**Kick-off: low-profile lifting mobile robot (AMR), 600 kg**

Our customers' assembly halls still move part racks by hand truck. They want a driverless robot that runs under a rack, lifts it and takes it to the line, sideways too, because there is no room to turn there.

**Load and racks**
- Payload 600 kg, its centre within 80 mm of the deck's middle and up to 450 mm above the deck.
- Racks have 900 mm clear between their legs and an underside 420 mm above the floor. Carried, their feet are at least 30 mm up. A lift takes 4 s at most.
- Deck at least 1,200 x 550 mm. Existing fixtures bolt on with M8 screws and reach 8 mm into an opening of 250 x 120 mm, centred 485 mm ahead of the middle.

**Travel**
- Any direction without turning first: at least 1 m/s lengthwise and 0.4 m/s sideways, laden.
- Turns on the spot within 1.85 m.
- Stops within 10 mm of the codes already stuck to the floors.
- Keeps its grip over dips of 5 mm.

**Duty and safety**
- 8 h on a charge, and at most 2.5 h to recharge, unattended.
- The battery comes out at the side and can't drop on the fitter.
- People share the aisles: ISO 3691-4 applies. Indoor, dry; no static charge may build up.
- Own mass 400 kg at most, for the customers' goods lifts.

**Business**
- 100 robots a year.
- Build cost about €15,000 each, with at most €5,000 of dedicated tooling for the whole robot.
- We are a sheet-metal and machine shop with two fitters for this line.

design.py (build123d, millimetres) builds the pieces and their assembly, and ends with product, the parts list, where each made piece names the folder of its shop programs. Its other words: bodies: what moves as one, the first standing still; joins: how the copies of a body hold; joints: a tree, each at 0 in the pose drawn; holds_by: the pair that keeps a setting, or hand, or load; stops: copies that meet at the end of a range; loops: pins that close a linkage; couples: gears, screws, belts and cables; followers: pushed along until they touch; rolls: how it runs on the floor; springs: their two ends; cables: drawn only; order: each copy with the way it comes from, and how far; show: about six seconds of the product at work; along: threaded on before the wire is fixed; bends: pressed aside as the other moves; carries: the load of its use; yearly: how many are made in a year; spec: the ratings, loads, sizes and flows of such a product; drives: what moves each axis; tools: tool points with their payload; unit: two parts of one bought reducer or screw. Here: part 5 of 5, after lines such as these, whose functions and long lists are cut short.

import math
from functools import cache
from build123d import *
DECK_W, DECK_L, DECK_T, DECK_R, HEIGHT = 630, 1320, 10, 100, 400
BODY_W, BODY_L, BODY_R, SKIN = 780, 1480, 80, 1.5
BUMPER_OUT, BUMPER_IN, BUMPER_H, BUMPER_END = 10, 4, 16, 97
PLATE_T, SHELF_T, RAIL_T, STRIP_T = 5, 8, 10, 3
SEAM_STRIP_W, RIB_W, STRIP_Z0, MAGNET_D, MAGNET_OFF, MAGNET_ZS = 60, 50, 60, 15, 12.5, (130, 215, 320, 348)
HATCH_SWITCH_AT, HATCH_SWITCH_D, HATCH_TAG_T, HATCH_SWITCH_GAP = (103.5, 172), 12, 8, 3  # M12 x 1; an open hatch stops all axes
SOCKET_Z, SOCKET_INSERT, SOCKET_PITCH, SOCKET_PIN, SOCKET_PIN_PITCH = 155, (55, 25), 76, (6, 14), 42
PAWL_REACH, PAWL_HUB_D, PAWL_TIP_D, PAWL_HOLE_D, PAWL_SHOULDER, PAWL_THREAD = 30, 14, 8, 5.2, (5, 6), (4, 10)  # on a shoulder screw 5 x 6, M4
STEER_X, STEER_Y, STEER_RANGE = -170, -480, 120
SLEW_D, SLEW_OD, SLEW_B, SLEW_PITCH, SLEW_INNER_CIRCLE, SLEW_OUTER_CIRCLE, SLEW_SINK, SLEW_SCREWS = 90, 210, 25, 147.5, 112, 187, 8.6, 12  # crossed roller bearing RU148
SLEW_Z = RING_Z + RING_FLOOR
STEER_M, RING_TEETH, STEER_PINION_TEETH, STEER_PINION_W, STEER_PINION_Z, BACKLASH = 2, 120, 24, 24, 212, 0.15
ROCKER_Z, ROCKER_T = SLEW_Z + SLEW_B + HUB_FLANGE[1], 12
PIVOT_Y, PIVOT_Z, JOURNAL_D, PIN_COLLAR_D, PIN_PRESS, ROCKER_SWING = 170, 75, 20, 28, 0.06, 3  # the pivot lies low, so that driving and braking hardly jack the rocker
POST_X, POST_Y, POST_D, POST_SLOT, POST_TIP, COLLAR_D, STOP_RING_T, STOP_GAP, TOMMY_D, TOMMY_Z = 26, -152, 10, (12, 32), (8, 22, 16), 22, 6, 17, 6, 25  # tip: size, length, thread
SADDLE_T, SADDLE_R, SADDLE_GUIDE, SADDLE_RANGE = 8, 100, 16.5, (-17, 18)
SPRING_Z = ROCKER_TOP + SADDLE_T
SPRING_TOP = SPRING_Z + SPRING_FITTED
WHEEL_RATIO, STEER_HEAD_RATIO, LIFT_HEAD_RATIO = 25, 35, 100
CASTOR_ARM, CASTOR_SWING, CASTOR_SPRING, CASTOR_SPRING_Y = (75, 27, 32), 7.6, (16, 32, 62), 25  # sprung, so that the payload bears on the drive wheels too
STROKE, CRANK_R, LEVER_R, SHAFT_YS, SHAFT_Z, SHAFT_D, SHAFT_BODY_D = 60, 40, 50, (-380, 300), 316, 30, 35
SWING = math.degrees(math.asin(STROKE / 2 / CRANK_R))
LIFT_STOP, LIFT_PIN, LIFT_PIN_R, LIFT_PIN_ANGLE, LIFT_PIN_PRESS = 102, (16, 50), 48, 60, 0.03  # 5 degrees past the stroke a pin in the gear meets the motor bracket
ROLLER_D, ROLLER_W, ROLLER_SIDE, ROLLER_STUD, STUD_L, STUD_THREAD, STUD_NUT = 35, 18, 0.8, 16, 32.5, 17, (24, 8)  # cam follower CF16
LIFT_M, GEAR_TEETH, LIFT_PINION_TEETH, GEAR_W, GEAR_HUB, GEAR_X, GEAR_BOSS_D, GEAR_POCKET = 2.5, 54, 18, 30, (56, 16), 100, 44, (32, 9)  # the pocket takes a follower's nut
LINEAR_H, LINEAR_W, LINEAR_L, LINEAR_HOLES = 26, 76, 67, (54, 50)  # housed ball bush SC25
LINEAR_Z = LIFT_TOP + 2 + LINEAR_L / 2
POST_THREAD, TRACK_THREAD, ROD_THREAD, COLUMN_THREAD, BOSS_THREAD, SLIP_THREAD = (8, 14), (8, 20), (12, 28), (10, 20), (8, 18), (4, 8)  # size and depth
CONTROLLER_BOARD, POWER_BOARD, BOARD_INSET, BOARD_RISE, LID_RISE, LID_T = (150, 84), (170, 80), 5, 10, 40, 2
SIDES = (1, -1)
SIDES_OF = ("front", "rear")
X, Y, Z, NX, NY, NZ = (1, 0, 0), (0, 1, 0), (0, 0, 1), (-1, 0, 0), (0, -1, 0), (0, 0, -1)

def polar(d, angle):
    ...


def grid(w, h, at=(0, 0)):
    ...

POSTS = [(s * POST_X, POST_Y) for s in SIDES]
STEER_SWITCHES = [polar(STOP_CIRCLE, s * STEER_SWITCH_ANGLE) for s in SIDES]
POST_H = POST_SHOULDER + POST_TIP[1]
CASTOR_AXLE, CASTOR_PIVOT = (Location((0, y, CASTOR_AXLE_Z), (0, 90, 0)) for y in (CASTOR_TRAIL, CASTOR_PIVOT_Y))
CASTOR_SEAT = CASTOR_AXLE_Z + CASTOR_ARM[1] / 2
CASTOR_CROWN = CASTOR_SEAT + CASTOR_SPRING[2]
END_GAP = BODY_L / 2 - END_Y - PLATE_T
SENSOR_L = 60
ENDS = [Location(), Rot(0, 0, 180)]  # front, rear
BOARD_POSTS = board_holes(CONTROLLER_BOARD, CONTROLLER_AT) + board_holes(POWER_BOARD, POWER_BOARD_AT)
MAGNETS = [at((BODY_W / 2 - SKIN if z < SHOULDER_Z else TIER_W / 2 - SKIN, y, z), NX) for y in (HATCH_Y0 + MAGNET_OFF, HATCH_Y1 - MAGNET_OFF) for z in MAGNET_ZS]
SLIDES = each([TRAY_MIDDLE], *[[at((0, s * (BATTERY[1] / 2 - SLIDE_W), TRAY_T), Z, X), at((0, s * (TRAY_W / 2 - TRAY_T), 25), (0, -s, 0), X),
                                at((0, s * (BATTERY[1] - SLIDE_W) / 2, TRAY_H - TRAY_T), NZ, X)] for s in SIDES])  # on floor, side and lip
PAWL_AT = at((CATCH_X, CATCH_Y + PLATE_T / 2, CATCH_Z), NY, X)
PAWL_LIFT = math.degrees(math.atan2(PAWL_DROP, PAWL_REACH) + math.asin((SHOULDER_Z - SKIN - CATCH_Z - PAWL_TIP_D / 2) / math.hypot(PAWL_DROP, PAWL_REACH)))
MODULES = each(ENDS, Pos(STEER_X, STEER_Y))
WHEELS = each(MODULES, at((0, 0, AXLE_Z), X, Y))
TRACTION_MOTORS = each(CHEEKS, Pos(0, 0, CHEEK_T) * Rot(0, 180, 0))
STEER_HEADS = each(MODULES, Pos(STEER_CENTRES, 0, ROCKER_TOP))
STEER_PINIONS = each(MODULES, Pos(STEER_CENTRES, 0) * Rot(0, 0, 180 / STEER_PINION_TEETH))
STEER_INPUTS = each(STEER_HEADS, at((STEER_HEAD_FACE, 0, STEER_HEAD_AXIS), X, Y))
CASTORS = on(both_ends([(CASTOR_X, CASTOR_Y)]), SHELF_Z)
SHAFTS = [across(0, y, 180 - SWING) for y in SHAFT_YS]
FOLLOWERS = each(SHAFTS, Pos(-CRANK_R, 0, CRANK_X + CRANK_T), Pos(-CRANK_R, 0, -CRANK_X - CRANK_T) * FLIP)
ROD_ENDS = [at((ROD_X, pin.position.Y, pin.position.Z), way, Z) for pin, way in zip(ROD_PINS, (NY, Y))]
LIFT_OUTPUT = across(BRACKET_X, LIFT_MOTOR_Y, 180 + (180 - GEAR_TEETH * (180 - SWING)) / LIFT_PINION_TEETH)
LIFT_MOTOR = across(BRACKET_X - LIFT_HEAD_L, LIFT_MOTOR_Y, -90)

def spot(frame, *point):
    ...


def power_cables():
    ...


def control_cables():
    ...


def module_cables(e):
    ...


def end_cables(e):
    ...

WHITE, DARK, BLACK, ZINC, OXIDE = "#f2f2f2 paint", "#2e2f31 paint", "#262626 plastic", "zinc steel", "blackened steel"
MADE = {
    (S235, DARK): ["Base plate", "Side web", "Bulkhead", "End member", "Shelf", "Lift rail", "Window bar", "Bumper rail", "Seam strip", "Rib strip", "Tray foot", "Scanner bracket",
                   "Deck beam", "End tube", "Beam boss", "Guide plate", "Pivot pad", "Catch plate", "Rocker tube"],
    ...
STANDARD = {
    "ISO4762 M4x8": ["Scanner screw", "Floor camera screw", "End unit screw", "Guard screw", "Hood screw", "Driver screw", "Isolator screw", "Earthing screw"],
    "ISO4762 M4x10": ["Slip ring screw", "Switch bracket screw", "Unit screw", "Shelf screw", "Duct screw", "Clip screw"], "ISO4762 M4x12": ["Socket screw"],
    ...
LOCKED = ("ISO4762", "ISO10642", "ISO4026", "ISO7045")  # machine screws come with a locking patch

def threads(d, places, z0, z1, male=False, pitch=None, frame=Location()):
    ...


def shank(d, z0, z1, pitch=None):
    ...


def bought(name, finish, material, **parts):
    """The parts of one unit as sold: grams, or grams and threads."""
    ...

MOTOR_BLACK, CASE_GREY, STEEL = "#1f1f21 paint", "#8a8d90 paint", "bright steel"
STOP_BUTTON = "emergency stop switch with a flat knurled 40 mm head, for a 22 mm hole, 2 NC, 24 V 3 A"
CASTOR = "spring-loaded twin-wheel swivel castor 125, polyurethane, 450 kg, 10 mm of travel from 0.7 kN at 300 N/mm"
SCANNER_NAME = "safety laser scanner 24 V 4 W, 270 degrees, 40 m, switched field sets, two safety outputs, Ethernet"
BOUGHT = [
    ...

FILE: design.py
    bought("shim ring 30 x 42 x 1, steel, DIN 988", STEEL, "steel", Shaft_shim=5.3),
    bought("hardened dowel pin 16 m6 x 50, steel, ISO 8734", "ground steel", "bearing steel 100Cr6", Lift_stop_pin=78),
    bought("hardened dowel pin 6 m6 x 20, steel, ISO 8734", "ground steel", "bearing steel 100Cr6", Lift_dowel=4.4),
    bought("nylon P-clip 10 mm, 10 wide, M4, black", BLACK, "PA6", Motor_cable_clip=0.85),
    bought("nylon P-clip 7 mm, 10 wide, M4, black", BLACK, "PA6", Encoder_cable_clip=0.7),
    bought("cam follower CF16, roller 35 x 18, stud M16 x 1.5, static 18 kN", STEEL, "bearing steel 100Cr6", Cam_follower_roller=80, Cam_follower_stud=(100, shank(ROLLER_STUD, STUD_THREAD - STUD_L, -STUD_L, 1.5))),
    bought("rod end M12, male, right-hand, bore 12, 19 kN", ZINC, "steel", Rod_end_body=(59, shank(12, -21, -54)), Rod_end_ball=26),
    bought("housed linear ball bush 25, self-aligning by 0.5 degrees, block 76 x 67 x 51.5, 980 N", "aluminium", "aluminium", Linear_bush=(600, threads(8, grid(*LINEAR_HOLES), 0, 18))),
    bought("flanged sintered bush 20 x 26 x 20, flange 32 x 3", "bronze", "sintered bronze", Pivot_bush=34),
    bought(CASTOR, ZINC, "steel", Castor_plate=1250, Castor_fork=1600, Castor_arm=450),
    bought(CASTOR, "#b3261e paint", "spring steel", Castor_spring=170),
    bought(CASTOR, "#e0701c plastic", "polyurethane on iron", Castor_wheels=2000),
    bought("parallel key DIN6885 A 5 x 5 x 20, steel C45", STEEL, "steel C45", Steering_pinion_key=3.7),
    bought("parallel key DIN6885 A 6 x 6 x 32, steel C45", STEEL, "steel C45", Lift_pinion_key=8.7),
    bought("parallel key DIN6885 A 8 x 7 x 32, steel C45", STEEL, "steel C45", Short_key=13.3),
    bought("parallel key DIN6885 A 8 x 7 x 70, steel C45", STEEL, "steel C45", Long_key=30),
    bought("extra large washer ISO7094 M5, 18 x 2, zinc steel", ZINC, "mild steel", Steering_pinion_washer=3.6),
    bought("polyurethane rubber spring ISO 10069, 25 x 10.5 x 50, 80 Shore A, 112 N/mm", "#3f8f4a plastic", "polyurethane rubber", Bump_spring=25),
    bought("large or penny washer ISO7093 M10, 30 x 2.5, zinc steel", ZINC, "mild steel", Column_washer=12.2),
    bought("large flat-head socket screw M6 x 12, head 24 x 3, black", OXIDE, "steel", Cover_screw=(12, shank(6, 0, -12))),
    bought("male-female hexagon standoff M6 x 45 + 10, 10 across flats, steel", ZINC, "steel", Cover_standoff=(30, shank(6, -1, -10) + threads(6, [(0, 0)], END_GAP - SKIN, END_GAP - SKIN - 13.2))),
    bought("brass board spacer M3 x 10, male-female", "brass", "brass", Board_standoff=(2.2, shank(3, -0.75, -6) + threads(3, [(0, 0)], BOARD_RISE, BOARD_RISE - 6.6))),
    bought("male-female hexagon standoff M3 x 40 + 6, 5.5 across flats, brass", "brass", "brass", Lid_standoff=(8.91, shank(3, -0.75, -6) + threads(3, [(0, 0)], LID_RISE, LID_RISE - 6))),
    bought("weld stud M4 x 10, ISO 13918 PT, steel 4.8, copper plated", "copper", "mild steel", Weld_stud=(1.1, shank(4, 2, 10))),
    bought("weld stud M4 x 12, ISO 13918 PT, steel 4.8, copper plated", "copper", "mild steel", Ledge_stud=(1.3, shank(4, 2, 12))),
    bought("large or penny washer ISO7093 M4, 12 x 1, zinc steel", ZINC, "mild steel", Ledge_washer=0.8),
    bought("snap-in recessed handle 92 x 40", BLACK, "ABS", Recessed_handle=18),
    bought("self-adhesive nylon slide strip 20 x 3", "white plastic", "PA6", Slide_strip=31),
    bought("shoulder screw 5 x 6, M4, 12.9, with nylon patch", OXIDE, "alloy steel 12.9", Pawl_screw=(3.4, shank(PAWL_THREAD[0], -2, -8))),
    bought("transponder safety switch M12 x 1, 24 V, two safety outputs, reads at 8 mm", "chrome", "brass", Hatch_switch=(30, shank(HATCH_SWITCH_D, 0, SENSOR_L, 1))),
    bought("coded transponder tag 12 x 8, self-adhesive, for use on metal", "#e3b505 plastic", "PBT-GF30", Hatch_tag=2),
    bought("safety edge 14 x 16, EPDM, self-adhesive, with 8.2 kohm end resistor", "#2a2a2a plastic", "rubber EPDM", Bumper=380),
    bought("antistatic earthing strap 20 x 2 x 75, conductive rubber, with a brass eye for M4, under 1 Mohm", "black rubber", "rubber", Earthing_strap=4),
    bought("rubber grommet for a 70 mm hole, 70 x 64, 1.5 mm panel", "black rubber", "rubber", Isolator_grommet=9),
    bought("push-in rubber grommet for a 20 mm hole, 20 x 15, 5 mm panel", "black rubber", "rubber", Charge_grommet=3),
    bought("push-in rubber grommet, blind, for a 20 mm hole, 20 x 15, 5 mm panel", "black rubber", "rubber", Blind_grommet=3),
    bought("push-in rubber grommet for a 20 mm hole, 20 x 15, 8 mm panel", "black rubber", "rubber", Lead_grommet=3),
    bought("rubber grommet for a 40 mm hole, 40 x 32, 5 mm panel", "black rubber", "rubber", Loom_grommet=7),
    bought("lithium iron phosphate battery 48 V 60 Ah, 15 cells, 100 A peak, in a steel case, with BMS protection board, thermistor and CAN", "#2b3a55 paint", "steel", Battery=28000),
    bought("blind-mate battery socket, floating by 1.5 mm, 2 poles 120 A, 4 signal pins and 2 guide pins", BLACK, "PBT-GF30", Battery_socket=(120, threads(4, [(s * SOCKET_PITCH / 2, 0) for s in SIDES], 0, 10))),
    bought("charge contact block, 2 sprung poles 60 V 40 A", BLACK, "PA6", Charge_contacts=260),
    bought("fuse 100 A 80 V in its holder", BLACK, "PBT-GF30", Main_fuse=130),
    bought("fuse 40 A 80 V in its holder", BLACK, "PBT-GF30", Charge_fuse=130),
    bought("precharge resistor 47 ohm 50 W in an aluminium case", "aluminium", "aluminium", Precharge_resistor=40),
    bought("battery isolator switch 60 V 150 A, two poles, panel mounted, lockable", "#b3261e plastic", "PC", Battery_isolator=320),
    bought("ideal diode module 80 V 50 A, 0.1 V at 30 A", "aluminium", "aluminium", Charge_diode=70),
    bought("brake chopper 56.5 V with its resistor of 1.5 ohm, 100 W, 2 kW for 1 s, and thermal cut-out", "aluminium", "aluminium", Brake_chopper=420),
    bought("ORing diode module 80 V 10 A, two fused inputs, with a signal contact for the second", "aluminium", "aluminium", Supply_diodes=70),
    bought("DC contactor 80 V 100 A, coil 24 V, with mirror contact and coil suppressor", BLACK, "PBT-GF30", Contactor=200),
    bought("DC-DC converter 48 V to 24 V 240 W, fused, with remote on/off", "aluminium", "aluminium", Converter=380),
    bought("servo drive 48 V, 25 A, 60 A peak, CANopen, safe torque off, quick-stop input, precharge, with brake and encoder lines looped through to a safety plug", MOTOR_BLACK, "aluminium", Servo_drive=400),
    bought("two-channel safety controller 24 V 5 W, with speed, ramp and standstill monitor for five axes (SS1, SS2, SLS), three two-pole 1 A brake outputs and manual reset", "#e3b505 plastic", "PC", Safety_controller=350),
    bought("inertial sensor 24 V 1 W, CAN", "aluminium", "aluminium", Inertial_sensor=60),
    bought("navigation computer 24 V 25 W, fanless, with CAN and powered Ethernet ports", CASE_GREY, "aluminium", Navigation_computer=1300),
    bought("sensor junction box 24 V, 12 ports and 3 trunk plugs", BLACK, "PBT-GF30", Junction_box=220),
    bought("voice alarm speaker 24 V 5 W", BLACK, "ABS", Speaker=170),
    {"Wi-Fi bridge": {"bought": "Wi-Fi bridge 24 V 5 W with two aerials", "finish": BLACK, "material": "ABS", "grams": 200}},
    bought("code-reading camera 24 V 4 W with ring light", MOTOR_BLACK, "aluminium", Floor_camera=200),
    bought("depth camera 24 V 3 W", MOTOR_BLACK, "aluminium", Depth_camera=140),
    bought(SCANNER_NAME, "#303032 paint", "aluminium", Laser_scanner=190),
    bought(SCANNER_NAME, "#1c1c1e plastic", "PC", Scanner_window=40),
    bought("inductive proximity switch M8 x 1, 24 V, 2.5 mm", "chrome", "brass", Steering_limit_switch=(20, shank(8, 0, SENSOR_L, 1)), Lift_limit_switch=(20, shank(8, 0, SENSOR_L, 1))),
    bought(STOP_BUTTON, "#c8b400 plastic", "PA6", Emergency_stop_body=(14, shank(22, -13, -0.5, 1.5))),
    bought(STOP_BUTTON, "#e02a2a plastic", "PA6", Emergency_stop_head=14),
    bought(STOP_BUTTON, "grey plastic", "PA6", Emergency_stop_nut=(4, threads(22, [(0, 0)], 0, 6, pitch=1.5)), Emergency_stop_contacts=28),
    bought("yellow backing disc 60 mm for a 22 mm stop button", "#c8b400 plastic", "PC", Stop_disc=3),
    bought("toggle switch, 12 mm bush, 24 V 6 A", "chrome", "brass", Toggle_switch=(22, shank(12, 0, 10, 0.75))),
    bought("toggle switch with spring return, 12 mm bush, 2 poles, 24 V 6 A", "chrome", "brass", Release_toggle=(22, shank(12, 0, 10, 0.75))),
    bought("push button 16 mm, white, 24 V 2 A", "white plastic", "PC", Start_button=(10, shank(16, 0, -14, 1))),
    bought("push button 16 mm, blue, 24 V 2 A", "#2f7fe0 plastic", "PC", Reset_button=(10, shank(16, 0, -14, 1))),
]
PIECES = {name: {"folder": name.lower().replace(" ", "_"), "material": material, "finish": finish} for (material, finish), names in MADE.items() for name in names}
PIECES |= {name: {"bought": size + " with nylon patch" * size.startswith(LOCKED), **({"finish": OXIDE} if size.startswith(("ISO10642", "TAPPING")) else {})}
           for size, names in STANDARD.items() for name in names}

PIECES |= {name: entry for unit in BOUGHT for name, entry in unit.items()}
PIECES["Spring post"]["threads"] = shank(POST_TIP[0], POST_H - POST_TIP[2], POST_H) + threads(POST_THREAD[0], [(0, 0)], 0, POST_THREAD[1])
PIECES["Rocker"]["threads"] = threads(8, STEER_SWITCHES, ROCKER_T, 0, pitch=1)
PIECES["Side web"]["threads"] = threads(HATCH_SWITCH_D, [HATCH_SWITCH_AT], PLATE_T, 0, pitch=1)
for name in ("Isolator grommet", "Charge grommet", "Blind grommet", "Lead grommet", "Loom grommet", "Motor cable clip", "Encoder cable clip"):
    PIECES[name]["flexible"] = True


# ================================================================ Bodies, joins and order
def copies(name, count=1, lot=0):
    """The lot-th run of count copies."""
    return [f"{name}-{lot * count + k + 1}" for k in range(count)]


def kit(lot=0, **counts):
    return [copy for name, count in counts.items() for copy in copies(name.replace("_", " "), count, lot)]


def joined(kind, many, to):
    return [[a, b, kind] for a in many for b in to]


def paired(kind, these, those):
    return [[a, b, kind] for a, b in zip(these, those)]


def put(parts, way=None, travel=0, frame=Location()):
    """One step; the way that it comes from, or its path, is given in a frame."""
    turn = lambda v: [round(c, 3) for c in Vector(spot(frame, *v)) - frame.position]
    step = {"put": parts if isinstance(parts, list) else [parts]}
    if isinstance(way, list):
        return step | {"path": [turn(move) for move in way]}
    return step | ({"from": turn(way), "travel": travel} if way else {})


def group(name, steps, way, travel=0, frame=Location()):
    return [{"group": name, "steps": steps}, put("@" + name, way, travel, frame)]


SHAFT_COPIES, HUB_KEYS, LEVER_KEYS = ("Lift shaft-1", "Idler shaft-1"), (["Short key-1", "Long key-1"], ["Short key-3", "Short key-4"]), ("Short key-2", "Short key-5")


def module_bodies(e):
    side = SIDES_OF[e]
    return {
        side + " rocker": kit(e, Rocker=1, Rocker_tube=1, Rocker_leg=2, Pivot_pin=2, Steering_hub=1, Hub_screw=SLEW_SCREWS, Steering_bearing_inner_ring=1, Steering_gearhead_case=1, Steering_gearhead_screw=4,
                              Steering_motor_stator=1, Steering_motor_encoder=1, Steering_motor_screw=4, Steering_stop_pin=2, Steering_limit_switch=2, Steering_switch_nut=2, Slip_ring_stator=1, Slip_ring_screw=3,
                              Pinion_guard=1, Guard_screw=2),
        side + " fork": kit(e, Fork_top=1, Fork_cheek=1, Fork_gusset=2, Ring_gear=1, Steering_bearing_outer_ring=1, Ring_gear_screw=SLEW_SCREWS, Hub_reducer_case=1, Reducer_screw=8,
                            Traction_motor_stator=1, Traction_motor_brake=1, Traction_motor_encoder=1, Traction_motor_screw=4, Slip_ring_rotor=1, Slip_ring_driver=1, Driver_screw=2),
        side + " saddle": kit(e, Spring_saddle=1, Rocker_spring=2),
        side + " wheel": kit(e, Hub_reducer_output=1, Wheel_rim=1, Tyre=1, Rim_screw=8),
        side + " wheel rotor": kit(e, Traction_motor_rotor=1, Hub_reducer_input=1),
        side + " pinion": kit(e, Steering_gearhead_output=1, Steering_pinion=1, Steering_pinion_key=1, Steering_pinion_washer=1, Steering_pinion_screw=1),
        side + " steering rotor": kit(e, Steering_motor_rotor=1, Steering_gearhead_input=1),
        side + " castor fork": kit(e, Castor_fork=1),
        side + " castor arm": kit(e, Castor_arm=1),
        side + " castor wheels": kit(e, Castor_wheels=1),
        side + " crank": [SHAFT_COPIES[e], *HUB_KEYS[e], LEVER_KEYS[e], f"Set screw-{5 + e}"] + ([] if e else kit(Lift_gear=1, Lift_stop_pin=1, Gear_set_screw=1))
        + kit(e, Lift_crank=2, Lift_lever=1, Set_screw=2, Cam_follower_stud=2, Cam_follower_nut=2, Shaft_shim=1, Shaft_circlip=2, Rod_end_ball=1, Rod_spacer=1, Rod_screw=1),
    }


def hinge(name, base, moves, place, axis, span=None):
    return {"name": name, "type": "hinge", "on": base, "moves": moves, "at": [round(v, 3) for v in place.position], "axis": list(axis), **({"range": span} if span else {})}


def slide(name, base, moves, place, span):
    return hinge(name, base, moves, place, Z, span) | {"type": "slide"}


def module_joints(e):
    side, module = SIDES_OF[e], MODULES[e]
    rocker, fork = side + " rocker", side + " fork"
    return [
        hinge(side + " suspension", "frame", rocker, module * Pos(0, PIVOT_Y, PIVOT_Z), (SIDES[e], 0, 0), [-ROCKER_SWING, ROCKER_SWING]) | {"holds_by": "load"},  # the floor holds it against its springs
        slide(side + " saddle", "frame", side + " saddle", module * Pos(POST_X, POST_Y, SPRING_Z), list(SADDLE_RANGE)),
        hinge(side + " steering", rocker, fork, module * Pos(0, 0, SLEW_Z + SLEW_B / 2), Z, [-STEER_RANGE, STEER_RANGE]),
        hinge(side + " pinion", rocker, side + " pinion", STEER_HEADS[e], Z),
        hinge(side + " steering rotor", rocker, side + " steering rotor", STEER_INPUTS[e], X),
        hinge(side + " wheel", fork, side + " wheel", WHEELS[e], X),
        hinge(side + " wheel rotor", fork, side + " wheel rotor", TRACTION_MOTORS[e], X),
        hinge(side + " castor swivel", "frame", side + " castor fork", CASTORS[e] * Pos(0, 0, -20), Z),
        hinge(side + " castor arm", side + " castor fork", side + " castor arm", CASTORS[e] * CASTOR_PIVOT, X, [0, CASTOR_SWING]),
        hinge(side + " castor wheels", side + " castor arm", side + " castor wheels", CASTORS[e] * CASTOR_AXLE, X),
    ]


def module_couples(e):
    side, one = SIDES_OF[e], lambda name: f"{name}-{e + 1}"
    return [{"follows": side + " pinion", "drive": side + " steering", "ratio": -RING_TEETH / STEER_PINION_TEETH, "between": [one("Steering pinion"), one("Ring gear")]},
            {"follows": side + " steering rotor", "drive": side + " pinion", "ratio": STEER_HEAD_RATIO, "between": [one("Steering gearhead input"), one("Steering gearhead output")], "unit": True},
            {"follows": side + " wheel rotor", "drive": side + " wheel", "ratio": -WHEEL_RATIO, "between": [one("Hub reducer input"), one("Hub reducer output")], "unit": True}]


def end_joins(e):
    k = lambda **counts: kit(e, **counts)
    webs = copies("Side web", 2)
    return [
        *joined("weld", k(Side_web=1, Bulkhead=1, End_member=1, Bumper_rail=1, Pivot_pad=2), ["Base plate-1"]),  # MIG fillets
        *joined("weld", k(Bulkhead=1, End_member=1, Shelf=1, Lift_rail=1), webs),
        *joined("weld", k(Shelf=1, Lift_rail=1), k(Bulkhead=1)), *joined("weld", k(Shelf=1), k(End_member=1)),
        *joined("weld", k(Seam_strip=2, Rib_strip=2, Window_bar=1), k(Side_web=1)),
        *[join for n in (2 * e, 2 * e + 1) for join in joined("press", copies("Clinch nut", 4, n), copies("Seam strip", 1, n))],
        *joined("glue", k(Hatch_magnet=len(MAGNET_ZS)), k(Rib_strip=1)), *joined("magnet", ["Battery hatch-1"], k(Hatch_magnet=len(MAGNET_ZS))),
        *joined("weld", k(End_skirt=1, Upper_wall=1), k(Cover_shoulder=1)), *joined("weld", k(Top_rim=1), k(Upper_wall=1)),  # TIG, ground flush
        *joined("weld", k(Weld_stud=2), k(End_skirt=1)), *joined("weld", k(Ledge_stud=3), k(Top_rim=1)), *joined("snap", k(Light_bezel=2, Stop_pocket=1), k(End_skirt=1)),
        *paired("glue", k(Light_lens=2), k(Light_bezel=2)), *joined("snap", k(Recessed_handle=1), ["Battery hatch-1"]),
        *joined("glue", k(Bumper=1), k(Bumper_rail=1)), *joined("glue", k(Slide_strip=3), ["Battery tray-1"]), *joined("glue", k(Lock_pad=1), ["Lock plate-1"]),  # by their own adhesive tape
        *joined("weld", k(Fork_cheek=1, Fork_gusset=2), k(Fork_top=1)), *joined("weld", k(Fork_gusset=2), k(Fork_cheek=1)),
        *joined("weld", k(Rocker=1, Rocker_leg=2), k(Rocker_tube=1)), *paired("press", k(Pivot_pin=2), k(Rocker_leg=2)),
        *paired("press", k(Shaft_bush=2), k(Bearing_holder=2)), *joined("snap", k(Shaft_circlip=2), [SHAFT_COPIES[e]]), *joined("press", k(Scanner_dowel=2), k(Scanner_bracket=1)),
        *joined("press", k(Steering_stop_pin=2), k(Rocker=1)), *paired("press", k(Pivot_bush=2), k(Pivot_block=2)),
        *paired("glue", k(Stop_ring=2, Bump_spring=2), k(Spring_post=2, Spring_cap=2)),
        *joined("press", k(Lift_dowel=2), k(Lift_side_plate=1)), *joined("weld", k(End_apron=1), k(End_tube=1)),
        *joined("weld", copies("End tube", 2) + copies("Guide plate", 2) + k(Beam_boss=4) + ["Window plate-1"], k(Deck_beam=1)),
    ]


def frame_order():
    steps = [put("Base plate-1"), put(kit(Bulkhead=2, End_member=2, Tray_foot=1), Z, 20), put(copies("Pivot pad", 4), Z, 20), put(copies("Side web", 2), Z, 240), put(copies("Shelf", 2), Z, 100), put(copies("Lift rail", 2), Z, 30), put(copies("Window bar", 2), Z, 30),
             put("Battery tray-1", X, 480), put("Catch plate-1", Z, 20)]
    for e, end in enumerate(ENDS):
        steps += [put(kit(e, Bumper_rail=1), NZ, 30), put(kit(e, Rib_strip=2), X, 100, end)]
        for n in (2 * e, 2 * e + 1):
            steps += group(f"seam strip {n + 1}", [put(copies("Seam strip", 1, n)), put(copies("Clinch nut", 4, n), NX, 8, end)], X, 100, end)
    return steps + [put(copies("Hatch magnet", len(MAGNETS)), X, 10), put(copies("Slide strip", len(SLIDES)), X, 480), put("Hatch switch-1", X, 70), put("Hatch switch nut-1", [(13, 0, 0), (0, -25, 0), (30, 0, 0)]),
                    put(copies("Tip pad", 4), NZ, 10), put(copies("Tip pad screw", 4), NZ, 30), *[put(kit(e, Tip_pad_nut=2), [(0, 0, 60), (s * 80, 0, 0)]) for e, s in enumerate(SIDES)]]


def electrics_order():
    posts = len(BOARD_POSTS)
    plates = [put("Drive plate-1", [(0, 0, 70), (0, -10, 0), (-740, 0, 0)]), put("Power plate-1", Z, 400), put(copies("Plate screw", 8), Z, 20)]
    boards = [put(copies("Board standoff", posts), Z, 10), put(kit(Controller_board=1, Power_board=1), Z, 400), put(copies("Lid standoff", posts), Z, 10)]
    units = kit(Servo_drive=5, Safety_controller=1, Inertial_sensor=1, Main_fuse=1, Charge_fuse=1, Precharge_resistor=1, Supply_diodes=1, Converter=1, Charge_diode=1, Brake_chopper=1, Contactor=3)
    return plates + boards + [
        put(units, Z, 400), put(copies("Unit screw", 2 * len(units)), Z, 15), put(kit(Controller_lid=1, Power_lid=1), Z, 300), put(copies("Board screw", posts), Z, 10),
        put("Battery isolator-1", X, 35), put(copies("Isolator screw", 2), [(80, 0, 0), (0, 0, 250)]), put("Battery socket-1", NX, 35), put(copies("Socket screw", 2), X, 15),
        put("Floor camera-1", NZ, 60), put(copies("Floor camera screw", 2), NZ, 12), put("Earthing strap-1", NZ, 10), put("Earthing screw-1", NZ, 12),
        put(kit(Loom_grommet=1, Charge_grommet=1, Blind_grommet=1), Y, 15), put(copies("Lead grommet", 2), Z, 15),
        put("Depth camera-1", NY, 20), put("Charge contacts-1", Y, 20), *[put(kit(e, End_unit_screw=2, Cover_standoff=2), NY, 15, end) for e, end in enumerate(ENDS)],
        *[put(kit(e, Standoff_nut=2), [(0, 12, 0), (0, 0, 60), (0, -100, 0)], 0, end) for e, end in enumerate(ENDS)]]


def module_order(e):
    side, end = SIDES_OF[e], ENDS[e]
    step = lambda way=None, travel=0, **counts: put(kit(e, **counts), way, travel, end)
    wheel = [step(Hub_reducer_case=1, Hub_reducer_input=1, Hub_reducer_output=1), step(NX, 80, Wheel_rim=1, Tyre=1), step(NX, 60, Rim_screw=8)]
    legs = [put(copies(name, 1, n), (s, 0, 0), 25, end) for name in ("Rocker leg", "Pivot pin") for n, s in zip((2 * e, 2 * e + 1), SIDES)]
    rocker = [step(Rocker=1), step(NZ, 20, Rocker_tube=1), *legs, step(NZ, 30, Steering_stop_pin=2), step(NZ, 20, Steering_hub=1),
              step(Z, 50, Steering_gearhead_case=1, Steering_gearhead_input=1, Steering_gearhead_output=1), step(NZ, 25, Steering_gearhead_screw=4),
              put(kit(e, Steering_pinion_key=1), X, 8, STEER_PINIONS[e]), step(NZ, 30, Steering_pinion=1), step(NZ, 10, Steering_pinion_washer=1), step(NZ, 15, Steering_pinion_screw=1),
              step(NZ, 45, Pinion_guard=1), step(NZ, 45, Guard_screw=2),
              step(X, 40, Steering_motor_stator=1, Steering_motor_rotor=1, Steering_motor_encoder=1), step(X, 80, Steering_motor_screw=4)]
    module = [step(Fork_top=1), step(NZ, 20, Fork_cheek=1), step(NZ, 70, Fork_gusset=2), *group(side + " wheel unit", wheel, [(-6, 0, 0), (0, 0, -200)], 0, end), step(X, 25, Reducer_screw=8),
              step(X, 50, Traction_motor_stator=1, Traction_motor_rotor=1, Traction_motor_brake=1, Traction_motor_encoder=1), step(X, 140, Traction_motor_screw=4),
              step(Z, 10, Slip_ring_driver=1), step(Z, 12, Driver_screw=2), step(Z, 20, Ring_gear=1), step(Z, 30, Steering_bearing_outer_ring=1, Steering_bearing_inner_ring=1), step(Z, 45, Ring_gear_screw=SLEW_SCREWS),
              *group(side + " rocker set", rocker, Z, 200), step(Z, 40, Hub_screw=SLEW_SCREWS), step(Z, 55, Steering_limit_switch=2), step(Z, 20, Steering_switch_nut=2),
              step(Z, 70, Slip_ring_stator=1, Slip_ring_rotor=1), step(Z, 90, Slip_ring_screw=3)]
    for n, s in zip((2 * e, 2 * e + 1), SIDES):
        module += group(f"pivot block {n + 1}", [put(copies("Pivot block", 1, n)), put(copies("Pivot bush", 1, n), (-s, 0, 0), 25, end)], (s, 0, 0), 30, end)
    caps = [s for n in (2 * e, 2 * e + 1) for s in group(f"spring cap {n + 1}", [put(kit(n, Spring_cap=1)), put(kit(n, Bump_spring=1), NZ, 10)], Z, 100)]
    return [step(NZ, 180, Castor_plate=1, Castor_fork=1, Castor_arm=1, Castor_spring=1, Castor_wheels=1), step(Z, 35, Castor_screw=4), step(NZ, 20, Castor_nut=4), step(Z, 15, Spring_post=2), step(NZ, 25, Post_screw=2), step(Z, 155, Stop_ring=2),
            *group(side + " drive module", module, Z, 400), step(Z, 75, Block_screw=4), step(Z, 120, Spring_saddle=1), step(Z, 120, Rocker_spring=2), *caps, step(Z, 30, Spring_nut=2),
            *group(side + " scanner bracket", [step(Scanner_bracket=1), step(Z, 10, Scanner_dowel=2)], Z, 10), step(Z, 15, Bracket_screw=2)]


def lift_order():
    """The lift is built whole on the bench, subframe and all, and is then bolted in."""
    motor = [put(kit(Lift_gearhead_case=1, Lift_gearhead_input=1, Lift_gearhead_output=1)), put(kit(Lift_motor_stator=1, Lift_motor_rotor=1, Lift_motor_brake=1, Lift_motor_encoder=1), NX, 40),
             put(copies("Lift motor screw", 4), NX, 120), *group("motor bracket", [put("Motor bracket-1"), put(copies("Lift dowel", 2, 2), NZ, 20)], X, 60),
             put(copies("Lift gearhead screw", 4), X, 25), put("Lift pinion key-1", X, 8, LIFT_OUTPUT)]
    lift = [put("Lift base-1")]
    for e in (0, 1):
        lift += group(f"side plate {e + 1}", [put(kit(e, Lift_side_plate=1)), put(kit(e, Lift_dowel=2), NZ, 20)], Z, 20)
    lift += [put(copies("Side plate screw", 8), NZ, 25), *group("lift gearmotor", motor, Z, 120), put(copies("Motor bracket screw", 3), Z, 25),
             put(kit(Motor_cable_clip=3, Encoder_cable_clip=3), X, 20), put(copies("Clip washer", 6), X, 10), put(copies("Clip screw", 6), X, 15)]
    for e, shaft in enumerate(SHAFTS):
        steps = [put(SHAFT_COPIES[e]), put(HUB_KEYS[e], X, 10, shaft)]
        steps += [] if e else [*group("gear", [put("Lift gear-1"), put("Lift stop pin-1", NX, 35)], X, 165), put("Gear set screw-1", X, 15, shaft)]
        for n, s in zip((2 * e, 2 * e + 1), SIDES):
            crank = [put(kit(n, Lift_crank=1)), put(kit(n, Cam_follower_stud=1, Cam_follower_roller=1), (s, 0, 0), 35), put(kit(n, Cam_follower_nut=1), (-s, 0, 0), 12)]
            steps += [*group(f"crank {n + 1}", crank, (s, 0, 0), 120), put(copies("Set screw", 1, n), X, 15, shaft)]
        lift += group(SIDES_OF[e] + " shaft", steps, Z, 150)
        for n, s in zip((2 * e, 2 * e + 1), SIDES):
            lift += [*group(f"bearing {n + 1}", [put(kit(n, Bearing_holder=1)), put(kit(n, Shaft_bush=1), (s, 0, 0), 20)], (s, 0, 0), 65), put(kit(n, Bearing_screw=2), (s, 0, 0), 20)]
        lift += [put(kit(e, Shaft_shim=1), NX, 10), put(f"Shaft circlip-{2 * e + 1}", NX, 10),
                 put(LEVER_KEYS[e], X, 10, shaft), put(kit(e, Lift_lever=1), X, 40), put(f"Shaft circlip-{2 * e + 2}", X, 10), put(f"Set screw-{5 + e}", X, 15, shaft)]
    rod = [put("Coupling rod-1")]
    for e, way in enumerate((NY, Y)):
        rod += group(SIDES_OF[e] + " rod end", [put(kit(e, Rod_end_body=1, Rod_end_ball=1)), put(kit(e, Rod_nut=1), (0, -way[1], 0), 35)], way, 30)
    subframe = [put("Deck beam-1"), put(kit(End_tube=2, Guide_plate=2), NX, 20), put("Deck beam-2", NX, 20), put("Window plate-1", Z, 10), put(copies("Beam boss", 8), Z, 45),
                put("End apron-1", NY, 60), put("End apron-2", Y, 60), put(copies("Roller track", 4), NZ, 20), put(copies("Track screw", 8), Z, 60)]
    for e, end in enumerate(ENDS):
        subframe += [put(kit(e, Linear_bush=2), NY, 10, end), put(kit(e, Linear_bush_screw=8), Y, 25, end)]
    switches = [put("Switch bracket-1"), put(copies("Lift limit switch", 2), Y, 30), put(copies("Lift switch nut", 2), Y, 45), put(copies("Lift switch nut", 2, 1), NY, 30)]
    lift += [put("Lift pinion-1", [(38, 0, 0), (0, 0, 120)]), put("Lift pinion washer-1", X, 10), put("Lift pinion screw-1", X, 22), put(copies("Rod spacer", 2), X, 10), *group("rod", rod, X, 30), put(copies("Rod screw", 2), X, 50),
             put("Gear hood-1", Z, 135), put(copies("Hood screw", 2), Z, 12), put("Lead grommet-3", Z, 15),
             *group("subframe", subframe, [(0, 29, 0), (0, 0, 150)]),  # its four tracks slide onto the rollers at once
             put(copies("Guide column", 4), Z, 140), put(copies("Column washer", 4), NZ, 10), put(copies("Column screw", 4), NZ, 25),
             *group("lift switches", switches, Z, 140), put(copies("Switch bracket screw", 2), Z, 15)]
    return [put(copies("Cable duct", 2), [(0, 0, 40)]), put(copies("Duct screw", 4), Z, 15), *group("lift", lift, Z, 200), put(copies("Lift base screw", 4), Z, 25)]


def cover_order(e):
    side, end = SIDES_OF[e], ENDS[e]
    step = lambda way=None, travel=0, **counts: put(kit(e, **counts), way, travel, end)
    cover = [step(End_skirt=1), step(Z, 10, Cover_shoulder=1), step(Z, 10, Upper_wall=1), *group(side + " rim", [step(Top_rim=1), step(NZ, 15, Ledge_stud=3)], Z, 15), step(Y, 15, Weld_stud=2),
             step(NZ, 15, Cover_ledge=1), step(NZ, 15, Ledge_washer=3), step(NZ, 15, Ledge_nut=3)]
    for n in (2 * e, 2 * e + 1):
        light = [put(kit(n, Light_bezel=1)), put(kit(n, Light_board=1), Y, 15, end), put(kit(n, Light_screw=2), Y, 15, end)]
        cover += [*group(f"light {n + 1}", light, NY, 30, end), put(kit(n, Light_lens=1), NY, 10, end)]
    controls = [step(Control_pocket=1), step(Y, 30, Toggle_switch=1, Release_toggle=1), step(NY, 40, Toggle_nut=2), step(NY, 45, Start_button=1, Reset_button=1), step(Y, 25, Button_nut=2)]
    stop = [step(Stop_pocket=1), step(NY, 50, Stop_disc=1), step(NY, 60, Emergency_stop_body=1, Emergency_stop_head=1), step(Y, 20, Emergency_stop_nut=1), step(Y, 20, Emergency_stop_contacts=1)]
    cover += [*group(side + " controls", controls, Y, 30, end), step(Y, 12, Stud_washer=2), step(Y, 12, Stud_nut=2), step(NY, 15, Pocket_screw=1), *group(side + " stop", stop, NY, 100, end)]
    cover += [] if e else [put("Centre window-1", NY, 10)]
    return [step(NY, 660, Bumper=1),  # it is bent round its rail from the roll
            *group(side + " cover", cover, NY, 300, end), put(copies("Cover screw", 2, 8 + e), NY, 15, end), step(Z, 140, Laser_scanner=1, Scanner_window=1), step(Z, 12, Scanner_screw=2)]


ROLLERS = [f"roller {n + 1}" for n in range(4)]
STEERINGS, WHEEL_JOINTS = [side + " steering" for side in SIDES_OF], [side + " wheel" for side in SIDES_OF]
PAYLOAD = 600

product = {
    "name": "Low-profile omnidirectional lifting mobile robot (AMR), 600 kg",
    "yearly": 100,
    "pieces": PIECES,
    "bodies": {
        "frame": ["Base plate-1"], **module_bodies(0), **module_bodies(1),
        "rod": kit(Coupling_rod=1, Rod_end_body=2, Rod_nut=2),
        **{name: copies("Cam follower roller", 1, n) for n, name in enumerate(ROLLERS)},
        "battery catch": ["Catch pawl-1"],
        "deck": kit(Deck=1, Deck_screw=8, Deck_beam=2, End_tube=2, Window_plate=1, Beam_boss=8, Guide_plate=2, Linear_bush=4, Linear_bush_screw=16, Roller_track=4, Track_screw=8,
                    End_apron=2, Side_apron=2, Apron_screw=8),
        "lift pinion": kit(Lift_gearhead_output=1, Lift_pinion=1, Lift_pinion_key=1, Lift_pinion_washer=1, Lift_pinion_screw=1),
        "lift rotor": kit(Lift_motor_rotor=1, Lift_gearhead_input=1),
    },
    "joins": end_joins(0) + end_joins(1) + [
        ["Tray foot-1", "Base plate-1", "weld"], ["Battery tray-1", "Tray foot-1", "weld"], ["Battery tray-1", "Side web-1", "weld"], ["Centre window-1", "End skirt-1", "glue"],
        ["Catch plate-1", "Side web-1", "weld"], ["Window plate-1", "End tube-1", "weld"], ["Lift stop pin-1", "Lift gear-1", "press"], ["Hatch tag-1", "Battery hatch-1", "glue"],
        *joined("press", copies("Lift dowel", 2, 2), ["Motor bracket-1"])],
    "joints": module_joints(0) + module_joints(1) + [
        hinge("lift", "frame", "front crank", SHAFTS[0], X, [0, LIFT_STOP]),  # encoder and limit switch end the stroke before the pin does
        hinge("rear crank", "frame", "rear crank", SHAFTS[1], X, [0, LIFT_STOP]),
        hinge("rod", "front crank", "rod", ROD_ENDS[0], X, [-LIFT_STOP, 0]),
        *[hinge(name, SIDES_OF[n // 2] + " crank", name, FOLLOWERS[n] * Pos(0, 0, ROLLER_SIDE + ROLLER_W / 2), X) for n, name in enumerate(ROLLERS)],
        slide("deck", "frame", "deck", Pos(0, 0, LINEAR_Z), [0, round(STROKE / 2 + polar(2 * CRANK_R, LIFT_STOP - SWING)[1], 2)]),
        hinge("battery catch", "frame", "battery catch", PAWL_AT * Pos(0, 0, PLATE_T / 2), Y, [0, round(PAWL_LIFT, 1)]) | {"holds_by": "hand"},
        hinge("lift pinion", "frame", "lift pinion", LIFT_OUTPUT, X),
        hinge("lift rotor", "frame", "lift rotor", LIFT_MOTOR, X)],
    "stops": [{"joint": side + " suspension", "at": ROCKER_SWING, "between": [f"Rocker-{e + 1}", f"Stop ring-{2 * e + 1}"]} for e, side in enumerate(SIDES_OF)]  # the other way, the bump springs end it at 7.4 kN on the wheel
    + [{"joint": side + " castor arm", "at": angle, "between": kit(e, Castor_arm=1, Castor_fork=1)} for e, side in enumerate(SIDES_OF) for angle in (0, CASTOR_SWING)]
    + [{"joint": "deck", "at": 0, "between": ["Guide plate-1", "Lift base-1"]}, {"joint": "lift", "at": LIFT_STOP, "between": ["Lift stop pin-1", "Motor bracket-1"]},
       {"joint": "battery catch", "at": 0, "between": ["Catch pawl-1", "Battery-1"]}, {"joint": "battery catch", "at": round(PAWL_LIFT, 1), "between": ["Catch pawl-1", "Battery hatch-1"]}],
    "followers": [{"joint": side + " saddle", "between": kit(e, Spring_saddle=1, Rocker=1), "toward": -1} for e, side in enumerate(SIDES_OF)],
    "bends": [[spring, f"Spring saddle-{e + 1}"] for e in (0, 1) for spring in kit(e, Bump_spring=2)],
    "loops": [{"between": ["rod", "rear crank"], "at": list(ROD_ENDS[1].position), "axis": list(X)},
              {"between": ["deck", "roller 1"], "type": "slot", "along": list(Y), "at": list(spot(FOLLOWERS[0], 0, 0, ROLLER_SIDE + ROLLER_W / 2)), "axis": list(X)}],
    "couples": module_couples(0) + module_couples(1) + [
        {"follows": "lift pinion", "drive": "lift", "ratio": -GEAR_TEETH / LIFT_PINION_TEETH, "between": ["Lift pinion-1", "Lift gear-1"]},
        {"follows": "lift rotor", "drive": "lift pinion", "ratio": LIFT_HEAD_RATIO, "between": ["Lift gearhead input-1", "Lift gearhead output-1"], "unit": True}],
    "springs": [{"copy": f"Rocker spring-{2 * e + k + 1}", "from": [side + " saddle", list(spot(MODULES[e], *post, SPRING_Z))], "to": ["frame", list(spot(MODULES[e], *post, SPRING_TOP))]}
                for e, side in enumerate(SIDES_OF) for k, post in enumerate(POSTS)]
    + [{"copy": f"Castor spring-{e + 1}", "from": [side + " castor arm", list(spot(CASTORS[e], 0, CASTOR_SPRING_Y, CASTOR_SEAT))],
        "to": [side + " castor fork", list(spot(CASTORS[e], 0, CASTOR_SPRING_Y, CASTOR_CROWN))]} for e, side in enumerate(SIDES_OF)],
    "rolls": {"along": list(NY), "wheels": [[f"{side} {joint}", f"{piece}-{e + 1}"] for e, side in enumerate(SIDES_OF) for joint, piece in (("wheel", "Tyre"), ("castor wheels", "Castor wheels"))]},
    "drives": [{"joint": joint, "by": kit(e, Traction_motor_stator=1, Traction_motor_rotor=1), "rated": 54, "peak": 140, "speed": 690, "brake": True} for e, joint in enumerate(WHEEL_JOINTS)]
    + [{"joint": joint, "by": kit(e, Steering_motor_stator=1, Steering_motor_rotor=1), "rated": 80, "peak": 160, "speed": 90} for e, joint in enumerate(STEERINGS)]
    + [{"joint": "lift", "by": kit(Lift_motor_stator=1, Lift_motor_rotor=1), "rated": 320, "peak": 520, "speed": 50, "brake": True}],
    "tools": [{"on": "Deck-1", "at": [0, 0, HEIGHT], "payload_kg": PAYLOAD}],
    "carries": [{"on": ["Deck-1"], "newtons": round(PAYLOAD * 9.81)}],
    "cables": power_cables() + control_cables() + [c for e in (0, 1) for c in module_cables(e) + end_cables(e)],
    "order": frame_order() + electrics_order() + module_order(0) + module_order(1) + [
        put(kit(Junction_box=2, Speaker=1, Navigation_computer=1) + ["Wi-Fi bridge-1"], Z, 200), put(copies("Shelf screw", 10), Z, 15), *lift_order(),
        put("Right panel-1", X, 120), *group("left panel", [put("Left panel-1"), put("Isolator grommet-1", NX, 10)], NX, 120),
        put("Battery-1", X, 500), put("Catch pawl-1", Z, 30), put("Pawl screw-1", Y, 20),  # through the hatch, as in use
        *group("lock", [put("Lock plate-1"), put(copies("Lock pad", 2), NX, 10)], X, 40), put(copies("Lock plate screw", 2), X, 30),
        *cover_order(0), *cover_order(1), *[put(copies("Cover screw", 8, e), X, 15, end) for e, end in enumerate(ENDS)],
        *group("hatch", [put("Battery hatch-1"), put(copies("Recessed handle", 2), X, 30), put("Hatch tag-1", NX, 15)], X, 120),
        *group("deck", [put("Deck-1"), put(copies("Side apron", 2), NZ, 10), put(copies("Apron screw", 8), NZ, 15)], Z, 120), put(copies("Deck screw", 8), Z, 30)],
    "show": [{"move": {"roll": 500}, "seconds": 1.5}, {"move": {"lift": round(2 * SWING, 2)}, "seconds": 2}, {"move": dict.fromkeys(STEERINGS, 90), "seconds": 1},
             {"move": dict.fromkeys(STEERINGS, 0), "seconds": 1}, {"move": {"roll": 0}, "seconds": 1.5}, {"move": {"lift": 0}, "seconds": 2}],
    "spec": {"size": [BODY_L + 2 * BUMPER_OUT, BODY_W + 2 * BUMPER_OUT, HEIGHT], "grams": 321000, "volts": 48, "watts": 290, "run_hours": 8,
             "work": [{"drive": "lift", "by": "motor", "out": "deck", "travel": STROKE, "newtons": round(PAYLOAD * 9.81), "rated": 320000}]},
}
